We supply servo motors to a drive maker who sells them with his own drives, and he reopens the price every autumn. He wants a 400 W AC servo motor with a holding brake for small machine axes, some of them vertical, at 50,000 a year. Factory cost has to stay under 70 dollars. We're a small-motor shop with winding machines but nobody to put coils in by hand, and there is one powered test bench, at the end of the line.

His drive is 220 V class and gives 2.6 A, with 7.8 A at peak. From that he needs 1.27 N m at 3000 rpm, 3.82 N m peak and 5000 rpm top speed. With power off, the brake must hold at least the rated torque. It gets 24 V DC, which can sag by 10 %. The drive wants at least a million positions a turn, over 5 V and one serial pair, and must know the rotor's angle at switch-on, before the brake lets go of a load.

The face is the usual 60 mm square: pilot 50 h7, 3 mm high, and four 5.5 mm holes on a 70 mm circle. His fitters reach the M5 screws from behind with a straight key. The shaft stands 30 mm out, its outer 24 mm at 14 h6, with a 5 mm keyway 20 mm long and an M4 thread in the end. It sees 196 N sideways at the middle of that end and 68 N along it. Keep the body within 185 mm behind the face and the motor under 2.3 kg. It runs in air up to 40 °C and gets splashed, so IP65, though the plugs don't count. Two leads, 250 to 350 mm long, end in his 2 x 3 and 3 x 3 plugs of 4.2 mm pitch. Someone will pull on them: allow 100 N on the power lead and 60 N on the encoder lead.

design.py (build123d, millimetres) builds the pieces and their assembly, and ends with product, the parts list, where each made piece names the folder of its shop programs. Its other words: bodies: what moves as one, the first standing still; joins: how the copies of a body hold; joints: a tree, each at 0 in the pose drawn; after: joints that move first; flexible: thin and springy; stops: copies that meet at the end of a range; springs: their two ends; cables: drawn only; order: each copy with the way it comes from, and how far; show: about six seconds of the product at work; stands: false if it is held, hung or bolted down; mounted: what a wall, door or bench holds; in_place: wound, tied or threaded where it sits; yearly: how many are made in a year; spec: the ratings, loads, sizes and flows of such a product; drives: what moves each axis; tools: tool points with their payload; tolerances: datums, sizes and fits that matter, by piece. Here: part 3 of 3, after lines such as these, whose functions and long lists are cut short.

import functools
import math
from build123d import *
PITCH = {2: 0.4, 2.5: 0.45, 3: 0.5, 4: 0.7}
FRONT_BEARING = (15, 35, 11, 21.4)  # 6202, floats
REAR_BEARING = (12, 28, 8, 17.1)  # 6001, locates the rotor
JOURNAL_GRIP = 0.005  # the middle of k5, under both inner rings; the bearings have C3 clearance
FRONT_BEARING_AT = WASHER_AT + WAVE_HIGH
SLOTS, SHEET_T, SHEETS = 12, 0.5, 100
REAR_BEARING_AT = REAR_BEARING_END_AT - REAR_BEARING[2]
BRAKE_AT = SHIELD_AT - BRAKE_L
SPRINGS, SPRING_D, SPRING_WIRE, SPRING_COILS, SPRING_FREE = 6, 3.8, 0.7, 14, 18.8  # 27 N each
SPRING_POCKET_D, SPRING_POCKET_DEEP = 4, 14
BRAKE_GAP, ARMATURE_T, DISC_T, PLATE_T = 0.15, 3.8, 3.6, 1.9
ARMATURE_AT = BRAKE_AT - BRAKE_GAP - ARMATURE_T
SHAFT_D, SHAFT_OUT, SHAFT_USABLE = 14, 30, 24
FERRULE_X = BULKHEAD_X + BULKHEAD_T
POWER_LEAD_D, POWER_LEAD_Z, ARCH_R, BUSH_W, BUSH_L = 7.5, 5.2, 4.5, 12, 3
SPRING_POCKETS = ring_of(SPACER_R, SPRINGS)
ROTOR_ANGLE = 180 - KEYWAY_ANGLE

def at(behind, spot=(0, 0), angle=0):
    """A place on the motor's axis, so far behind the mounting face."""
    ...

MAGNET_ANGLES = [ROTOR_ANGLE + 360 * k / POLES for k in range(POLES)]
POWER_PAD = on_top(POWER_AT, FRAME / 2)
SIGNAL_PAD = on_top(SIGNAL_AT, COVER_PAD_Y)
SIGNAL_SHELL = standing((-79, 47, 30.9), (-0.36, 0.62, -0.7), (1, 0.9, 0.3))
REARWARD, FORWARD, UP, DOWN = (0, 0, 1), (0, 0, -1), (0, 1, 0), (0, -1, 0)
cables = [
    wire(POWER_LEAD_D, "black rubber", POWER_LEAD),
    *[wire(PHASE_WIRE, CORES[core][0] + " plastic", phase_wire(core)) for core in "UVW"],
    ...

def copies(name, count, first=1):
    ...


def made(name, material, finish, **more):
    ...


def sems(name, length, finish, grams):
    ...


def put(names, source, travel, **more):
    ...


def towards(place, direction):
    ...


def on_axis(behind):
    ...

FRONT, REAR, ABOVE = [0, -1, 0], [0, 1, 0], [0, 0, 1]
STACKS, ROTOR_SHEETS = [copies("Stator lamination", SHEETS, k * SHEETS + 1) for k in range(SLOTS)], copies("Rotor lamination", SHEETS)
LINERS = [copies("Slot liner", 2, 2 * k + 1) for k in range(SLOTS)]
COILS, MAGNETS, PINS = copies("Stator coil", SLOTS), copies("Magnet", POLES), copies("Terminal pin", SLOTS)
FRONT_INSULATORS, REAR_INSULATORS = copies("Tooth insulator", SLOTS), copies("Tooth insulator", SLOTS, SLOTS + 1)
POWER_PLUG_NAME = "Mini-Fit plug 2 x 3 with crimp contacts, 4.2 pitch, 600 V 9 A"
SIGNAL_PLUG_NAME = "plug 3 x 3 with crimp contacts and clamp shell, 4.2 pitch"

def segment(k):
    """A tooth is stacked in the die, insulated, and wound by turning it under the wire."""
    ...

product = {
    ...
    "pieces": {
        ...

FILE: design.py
        **made("Friction disc", "bakelite", "#5a4632 plastic"),  # a resin-bonded brake lining with a static friction of 0.35 at least
        **made("Brake body", "sintered steel", "zinc steel"),  # pure iron powder
        **made("Brake bobbin", "PBT-GF30", "white plastic"),
        **made("Brake spring", "spring steel", "steel"),
        **made("Brake armature", "mild steel S235", "blackened steel"),  # the friction faces are phosphated, not plated
        **made("Brake plate", "steel DC01", "blackened steel"),
        **made("Brake spacer", "free-cutting steel 11SMnPb30", "zinc steel"),
        **made("Bearing retainer", "steel DC01", "zinc steel"),
        **made("Encoder base", "PPS-GF40", "black plastic"),
        **made("Encoder hub", "aluminium 6061-T6", "aluminium"),
        **made("Encoder board", "FR4", "green plastic"),
        **made("Power outlet", "PBT-GF30 V0", "#26242a plastic"),
        **made("Encoder outlet", "PBT-GF30 V0", "#26242a plastic"),
        **made("Power outlet pad", "rubber NBR", "black rubber"),
        **made("Encoder outlet pad", "rubber NBR", "black rubber"),
        **made("Rating label", "PET", "white plastic"),
        **made("Warning label", "PET", "white plastic"),
        "Stator coil": {"bought": "enamelled copper wire 0.53, class F, 46 turns", "material": "copper", "finish": "copper", "grams": 11.6},
        "Brake coil": {"bought": "enamelled copper wire 0.22, 1600 turns, 24 V 7 W", "material": "copper", "finish": "copper", "grams": 60},
        "Terminal pin": {"bought": "terminal pin 0.8 x 7, tinned", "material": "phosphor bronze", "finish": "tin", "grams": 0.03},
        "Magnet": {"bought": "NdFeB N42SH loaf magnet 50 x 7.2 x 2.95", "material": "sintered NdFeB", "finish": "nickel", "grams": 7.5},
        "Magnet band": {"bought": "glass banding tape 0.15, resin-bonded", "material": "glass tape", "finish": "#d9cf9a plastic", "grams": 1.2},
        "Stator dowel": {"bought": "ISO2338 1.5x3"},
        "Frame dowel": {"bought": "ISO2338 2x12"},
        "Shield dowel": {"bought": "ISO2338 2x14"},
        "Front bearing outer": {"bought": "BEARING 6202"},
        "Front bearing inner": {"bought": "BEARING 6202"},
        "Rear bearing outer": {"bought": "BEARING 6001"},
        "Rear bearing inner": {"bought": "BEARING 6001"},
        "Wave washer": {"bought": "wave spring washer for bearing 6202, 34.6 x 28 x 0.45, 3.9 free, 95 N at 2", "material": "spring steel", "finish": "bright steel", "grams": 1.15, "flexible": True},
        "Shaft seal": {"bought": "rotary shaft seal 15 x 25 x 5, type A, FKM", "material": "rubber FKM", "finish": "black rubber", "grams": 3.5},
        "Seal cover O-ring": {"bought": "ORING 32x1"},
        "Flange O-ring": {"bought": "ORING 53.4x1"},
        "Shield O-ring": {"bought": "ORING 52.4x1"},
        "Brake key": {"bought": "parallel key DIN6885 A 4 x 4 x 10, steel C45", "material": "steel C45", "finish": "bright steel", "grams": 1.15},
        "Code disc": {"bought": "reflective code disc 26 x 11.6 x 1, chrome on glass, 256 lines and an absolute track", "material": "glass", "finish": "chrome", "grams": 1.1},
        "Encoder sensor": {"bought": "reflective absolute encoder chip iC-PZ2656 with its own LED and interpolator, 22 bit a turn, SPI, 5 V 0.2 W", "material": "epoxy", "finish": "clear", "grams": 0.07},
        "Earth lug": {"bought": "bare crimp ring terminal M3, 0.5-1.5 mm2", "material": "copper, tinned", "finish": "tin", "grams": 0.35},
        "Phase socket": {"bought": "Micro-Fit 3.0 header 43650-0300, 3 ways, keyed, 600 V 8.5 A", "material": "LCP", "finish": "black plastic", "grams": 0.9},
        "Phase plug": {"bought": "Micro-Fit 3.0 plug 43645-0300 with crimp contacts, 3 ways, keyed, 600 V 8.5 A", "material": "PA6", "finish": "black plastic", "grams": 0.6},
        "Brake socket": {"bought": "keyed socket, 2 ways, 2 pitch, 100 V 2 A, 125 C", "material": "PA6", "finish": "white plastic", "grams": 0.15},
        "Brake plug": {"bought": "keyed plug with crimp contacts, 2 ways, 2 pitch, 100 V 2 A, 125 C", "material": "PA6", "finish": "white plastic", "grams": 0.2},
        "Power ferrule": {"bought": "flanged crimp ferrule, strain relief for cable 7.5", "material": "brass C260", "finish": "nickel", "grams": 0.75},
        "Encoder ferrule": {"bought": "flanged crimp ferrule, strain relief for cable 5", "material": "brass C260", "finish": "nickel", "grams": 1},
        "Shrink sleeve": {"bought": "heat-shrink sleeve 9.5 / 4.8, 14 long", "material": "polyolefin", "finish": "black rubber", "grams": 0.15},

        "Power plug": {"bought": POWER_PLUG_NAME, "material": "PA6", "finish": "black plastic", "grams": 2},
        "Power contact": {"bought": POWER_PLUG_NAME, "material": "brass C260", "finish": "tin", "grams": 0.15},
        "Encoder plug": {"bought": SIGNAL_PLUG_NAME, "material": "PA6", "finish": "black plastic", "grams": 2.8},
        "Encoder contact": {"bought": SIGNAL_PLUG_NAME, "material": "brass C260", "finish": "tin", "grams": 0.15},
        "Plug shell top": {"bought": SIGNAL_PLUG_NAME, "material": "PA6", "finish": "black plastic", "grams": 1.8},
        "Plug shell bottom": {"bought": SIGNAL_PLUG_NAME, "material": "PA6", "finish": "black plastic", "grams": 1.8},
        "Shell screw": {"bought": "ISO7045 M2.5x12", "finish": "blackened steel"},
        "Shell nut": {"bought": "ISO4032 M2.5", "finish": "blackened steel"},
        "Seal cover screw": {"bought": "ISO7046 M2x6 countersunk screw, cross recess", "material": "steel", "finish": "blackened steel", "grams": 0.17,
                             "threads": [{"male": True, "d": 2, "pitch": PITCH[2], "from": [0, 0, -1], "to": [0, 0, -6]}]},
        "Flange screw": {"bought": "ISO4762 M3x12", "finish": "blackened steel"},
        "Shield screw": sems("socket cap screw", 12, "blackened steel", 1.2),
        "Cover screw": sems("socket cap screw", 40, "blackened steel", 2.7),
        "Brake mounting screw": {"bought": "ISO4762 M3x10", "finish": "blackened steel"},
        "Brake plate screw": {"bought": "ISO4762 M2.5x16", "finish": "blackened steel"},
        "Hub screw": {"bought": "ISO4762 M4x10", "finish": "blackened steel"},
        "Retainer screw": {"bought": "ISO7045 M2.5x6"},
        "Board screw": {"bought": "ISO7045 M2.5x20"},
        "Earth screw": sems("pan head screw", 5, "zinc steel", 0.75),
        "Power outlet screw": {"bought": "ISO7045 M2.5x12", "finish": "blackened steel"},
        "Encoder outlet screw": {"bought": "ISO7045 M2.5x8", "finish": "blackened steel"},
    },
    "bodies": {
        "frame": ["Housing-1"],
        # The friction disc turns with the rotor, but floats along the hub's splines within the brake's gap
        "rotor": ["Shaft-1", *ROTOR_SHEETS, *MAGNETS, "Magnet band-1", *copies("Balance plate", 2), "Brake key-1", "Brake hub-1", "Friction disc-1",
                  "Front bearing inner-1", "Rear bearing inner-1", "Encoder hub-1", "Code disc-1", "Hub screw-1"],
        "armature": ["Brake armature-1"],
    },
    "joins": [
        *[[a, b, "glue"] for stack in (*STACKS, ROTOR_SHEETS) for a, b in zip(stack, stack[1:])],  # baked bonding varnish
        [STACKS[0][-1], "Housing-1", "press"],
        *[[insulator, stack[0], "glue"] for insulator, stack in zip(FRONT_INSULATORS, STACKS)],  # the closed stator is varnished, with its ring and joints
        *[[insulator, stack[-1], "glue"] for insulator, stack in zip(REAR_INSULATORS, STACKS)],
        *[[coil, other, "glue"] for coil, liners, *ends in zip(COILS, LINERS, FRONT_INSULATORS, REAR_INSULATORS) for other in liners + ends],
        *[[LINERS[k - 1][0], LINERS[k][1], "glue"] for k in range(SLOTS)],
        *[[pin, REAR_INSULATORS[k - k % 2], "glue"] for k, pin in enumerate(PINS)],
        *[[pin, "Connection ring-1", "solder"] for pin in PINS],
        ["Phase socket-1", "Connection ring-1", "solder"],
        ["Phase plug-1", "Phase socket-1", "snap"],
        ["Insulating sleeve-1", "Housing-1", "glue"],
        ["Stator dowel-1", "Housing-1", "glue"],  # retaining compound, which seals its hole
        ["Frame dowel-1", "Housing-1", "press"],
        ["Shield dowel-1", "Rear shield-1", "press"],
        *[[piece, "Shaft-1", "press"] for piece in [*ROTOR_SHEETS, *copies("Balance plate", 2), "Brake key-1", "Front bearing inner-1", "Rear bearing inner-1"]],
        ["Brake hub-1", "Shaft-1", "glue"],  # retaining compound; the key carries the torque
        *[[screw, "Housing-1", "glue"] for screw in copies("Power outlet screw", 4)],  # thread sealant: these holes pass the wall
        *[[screw, "Encoder cover-1", "glue"] for screw in copies("Encoder outlet screw", 2)],
        ["Hub screw-1", "Shaft-1", "glue"],  # thread lock; the motor's other screws without a spring washer have a dry locking patch
        *[[magnet, other, "glue"] for magnet in MAGNETS for other in ("Balance plate-1", "Balance plate-2", "Magnet band-1")],  # and, above all, to the core's flats
        ["Shaft seal-1", "Seal cover-1", "press"],
        ["Brake coil-1", "Brake bobbin-1", "glue"],  # potted
        ["Brake bobbin-1", "Brake body-1", "glue"],
        ["Brake socket-1", "Brake body-1", "glue"],
        ["Brake plug-1", "Brake socket-1", "press"],  # a friction lock
        ["Code disc-1", "Encoder hub-1", "glue"],
        ["Encoder sensor-1", "Encoder board-1", "solder"],
        ["Rating label-1", "Housing-1", "glue"],
        ["Warning label-1", "Encoder cover-1", "glue"],
    ],
    "joints": [
        # Against 164 N of the springs the coil, hot and 10 % short of volts, pulls 300 N across the new gap and 190 N across a worn one of 0.25.
        {"name": "brake", "type": "slide", "on": "frame", "moves": "armature", "at": on_axis(ARMATURE_AT), "axis": REAR, "range": [0, BRAKE_GAP]},
        {"name": "shaft", "type": "hinge", "on": "frame", "moves": "rotor", "at": on_axis(0), "axis": FRONT, "after": {"brake": BRAKE_GAP}},
    ],
    "stops": [{"joint": "brake", "at": 0, "between": ["Brake armature-1", "Friction disc-1"]}, {"joint": "brake", "at": BRAKE_GAP, "between": ["Brake armature-1", "Brake body-1"]}],
    "springs": [{"copy": name, "from": ["frame", list(at(BRAKE_AT + SPRING_POCKET_DEEP, p).position)], "to": ["armature", list(at(BRAKE_AT - BRAKE_GAP, p).position)]}
                for name, p in zip(copies("Brake spring", SPRINGS), SPRING_POCKETS)],
    "drives": [
        # With magnets at 100 C the air gap gives 1.43 N m at 2.6 A and 4.0 N m at 7.8 A; iron loss, seal and bearings take 0.08.
        {"joint": "shaft", "by": ["Stator coil-1", "Magnet-1"], "rated": 1.27, "peak": 3.82, "speed": 30000, "brake": True},  # 5000 rpm at most; rated at 3000
    ],
    "tools": [{"on": "Shaft-1", "at": on_axis(-SHAFT_OUT / 2), "payload_kg": 20}],  # a motor has no payload: this is its permitted side load of 196 N
    "tolerances": {"Shaft": {"features": [{"at": [(bore + JOURNAL_GRIP) / 2, 0, behind + width / 2], "size": "js5"}
                                          for (bore, _, width, _), behind in ((FRONT_BEARING, FRONT_BEARING_AT), (REAR_BEARING, REAR_BEARING_AT))]}},
    "cables": cables,
    "order": [
        put("Shaft-1", REAR, 20), put("Balance plate-1", REAR, 125),
        {"group": "rotor core", "steps": [put(sheet, REAR, 5) for sheet in ROTOR_SHEETS]},
        put("@rotor core", REAR, 120),
        *[put(magnet, towards(at(0, angle=angle), (1, 0, 0)), 10) for magnet, angle in zip(MAGNETS, MAGNET_ANGLES)], put("Balance plate-2", REAR, 70),
        {"put": ["Magnet band-1"], "in_place": "wound"},
        put(["Front bearing inner-1", "Front bearing outer-1"], FRONT, 50),  # warmed to 100 C, so that it spares the seal's track; the shaft stands on its rear shoulder
        put("Brake key-1", towards(at(0, angle=ROTOR_ANGLE), (1, 0, 0)), 10), put("Brake hub-1", REAR, 60),
        {"group": "housing", "steps": [
            put("Housing-1", ABOVE, 70), put("Stator dowel-1", ABOVE, 10), put("Frame dowel-1", REAR, 10),
            {"group": "stator", "steps": [
                *[step for k in range(SLOTS) for step in (segment(k), put(f"@segment {k + 1}", REAR, 80))],
                {"group": "ring", "steps": [put("Connection ring-1", REAR, 10), put("Phase socket-1", REAR, 10)]},
                put("@ring", REAR, 10)]},
            put("@stator", FRONT, 90),
            put("Insulating sleeve-1", REAR, 60),
            {"group": "rear end", "steps": [
                put("Rear shield-1", REAR, 20), put("Shield dowel-1", REAR, 15), put("Shield O-ring-1", FRONT, 10), put("Shield O-ring-2", REAR, 10),
                {"group": "brake", "steps": [
                    put("Brake body-1", FRONT, 20),
                    {"group": "brake coil", "steps": [put("Brake bobbin-1", FRONT, 20), {"put": ["Brake coil-1"], "in_place": "wound"}]},
                    put("@brake coil", FRONT, 25), put("Brake socket-1", FRONT, 10), put(copies("Brake spring", SPRINGS), FRONT, 20), put("Brake armature-1", FRONT, 10),
                    put(copies("Brake spacer", 3), FRONT, 10), put("Friction disc-1", FRONT, 10), put("Brake plate-1", FRONT, 10), put(copies("Brake plate screw", 3), FRONT, 20)]},
                put("@brake", FRONT, 10), put(copies("Brake mounting screw", 3), REAR, 20)]},
            put("@rear end", REAR, 45),
            put(copies("Shield screw", 4), REAR, 20)]},
        # The shaft stands on its tip in a collet, under a rear centre, and the housing comes down on guides, so that the magnets stay off the stator.
        # With 24 V on the brake's socket the shaft is turned slowly until the hub's splines find the free disc, in sight of the phase window.
        put("@housing", REAR, 140),
        put(["Rear bearing inner-1", "Rear bearing outer-1"], REAR, 20),  # over the rear centre's quill; the press bears on both rings, and the shaft's tip on the nest
        put("Bearing retainer-1", REAR, 10), put(copies("Retainer screw", 3), REAR, 10),
        {"group": "flange", "steps": [put("Front flange-1", FRONT, 20), put("Flange O-ring-1", REAR, 10), put("Wave washer-1", REAR, 15)]},
        put("@flange", FRONT, 50),
        put(copies("Flange screw", 4), FRONT, 20),
        {"group": "seal", "steps": [put("Seal cover-1", FRONT, 10), put("Shaft seal-1", REAR, 10), put("Seal cover O-ring-1", REAR, 10)]},
        put("@seal", FRONT, 40),
        put(copies("Seal cover screw", 3), FRONT, 10),
        put("Encoder base-1", REAR, 10),
        {"group": "disc", "steps": [put("Encoder hub-1", REAR, 10), put("Code disc-1", REAR, 10)]},  # a camera centres the track on the hub's bore to 0.005 before the glue cures
        put("@disc", REAR, 20),
        put("Hub screw-1", REAR, 20),
        # The encoder lead's cores are passed through the cover and soldered to the board before it is screwed on, away from the code disc.
        {"group": "board", "steps": [put("Encoder board-1", REAR, 10), put("Encoder sensor-1", FRONT, 10)]},
        put("@board", REAR, 10),
        put(copies("Board screw", 3), REAR, 25),
        put("Encoder cover-1", REAR, 30),  # it hangs on the lead until now; outlet, pad and ferrule are on each lead before its plugs and solder joints
        put(copies("Cover screw", 4), REAR, 45),
        put("Encoder ferrule-1", ABOVE, 10), put("Encoder outlet pad-1", ABOVE, 10), put("Encoder outlet-1", ABOVE, 10), put(copies("Encoder outlet screw", 2), ABOVE, 15),
        put("Power outlet pad-1", ABOVE, 10), put("Power ferrule-1", ABOVE, 10), put("Earth lug-1", ABOVE, 10), put("Earth screw-1", ABOVE, 10),
        put("Phase plug-1", ABOVE, 20), put("Brake plug-1", ABOVE, 15),
        put("Power outlet-1", ABOVE, 15), put(copies("Power outlet screw", 4), ABOVE, 20),
        # On the test bench a direct current pulls the rotor to phase U; the board stores that angle as zero, and the sensor the disc's last run-out.
        put("Shrink sleeve-1", ABOVE, 10),
        put(["Power plug-1", *copies("Power contact", 6)], ABOVE, 10),
        put(["Encoder plug-1", *copies("Encoder contact", 5), "Plug shell top-1", "Plug shell bottom-1"], ABOVE, 10),
        put(copies("Shell nut", 2), towards(SIGNAL_SHELL, UP), 5), put(copies("Shell screw", 2), towards(SIGNAL_SHELL, DOWN), 15),
        put("Rating label-1", [1, 0, 0], 5), put("Warning label-1", REAR, 5),
    ],
    "show": [{"move": {"brake": BRAKE_GAP}, "seconds": 0.5}, {"move": {"shaft": 720}, "seconds": 2.2}, {"move": {"shaft": 630}, "seconds": 0.7}, {"move": {"shaft": 540}, "seconds": 0.7},
             {"move": {"shaft": 0}, "seconds": 1.5}, {"move": {"brake": 0}, "seconds": 0.5}],
    "stands": False,
    "mounted": ["Front flange-1"],
    # IP65 holds for the body; the two plugs are open.
    "spec": {"grams": 2000, "volts": 220, "watts": 400, "ip": 65, "mates": [["Front flange-1", "PCD 70"]],
             "loads": [{"on": "Shaft-1", "newtons": 196, "way": [0, 0, -1], "at": on_axis(-SHAFT_OUT / 2)}, {"on": "Shaft-1", "newtons": 68, "way": REAR, "at": on_axis(-SHAFT_OUT)},
                       {"joint": "shaft", "newton_metres": 3.82},
                       {"on": "Power ferrule-1", "newtons": 100, "way": FRONT, "at": list((POWER_PAD * Pos(FERRULE_X, 0, POWER_LEAD_Z)).position)},  # a pull on each lead
                       {"on": "Encoder ferrule-1", "newtons": 60, "way": ABOVE, "at": list(SIGNAL_PAD.position)}]},
}
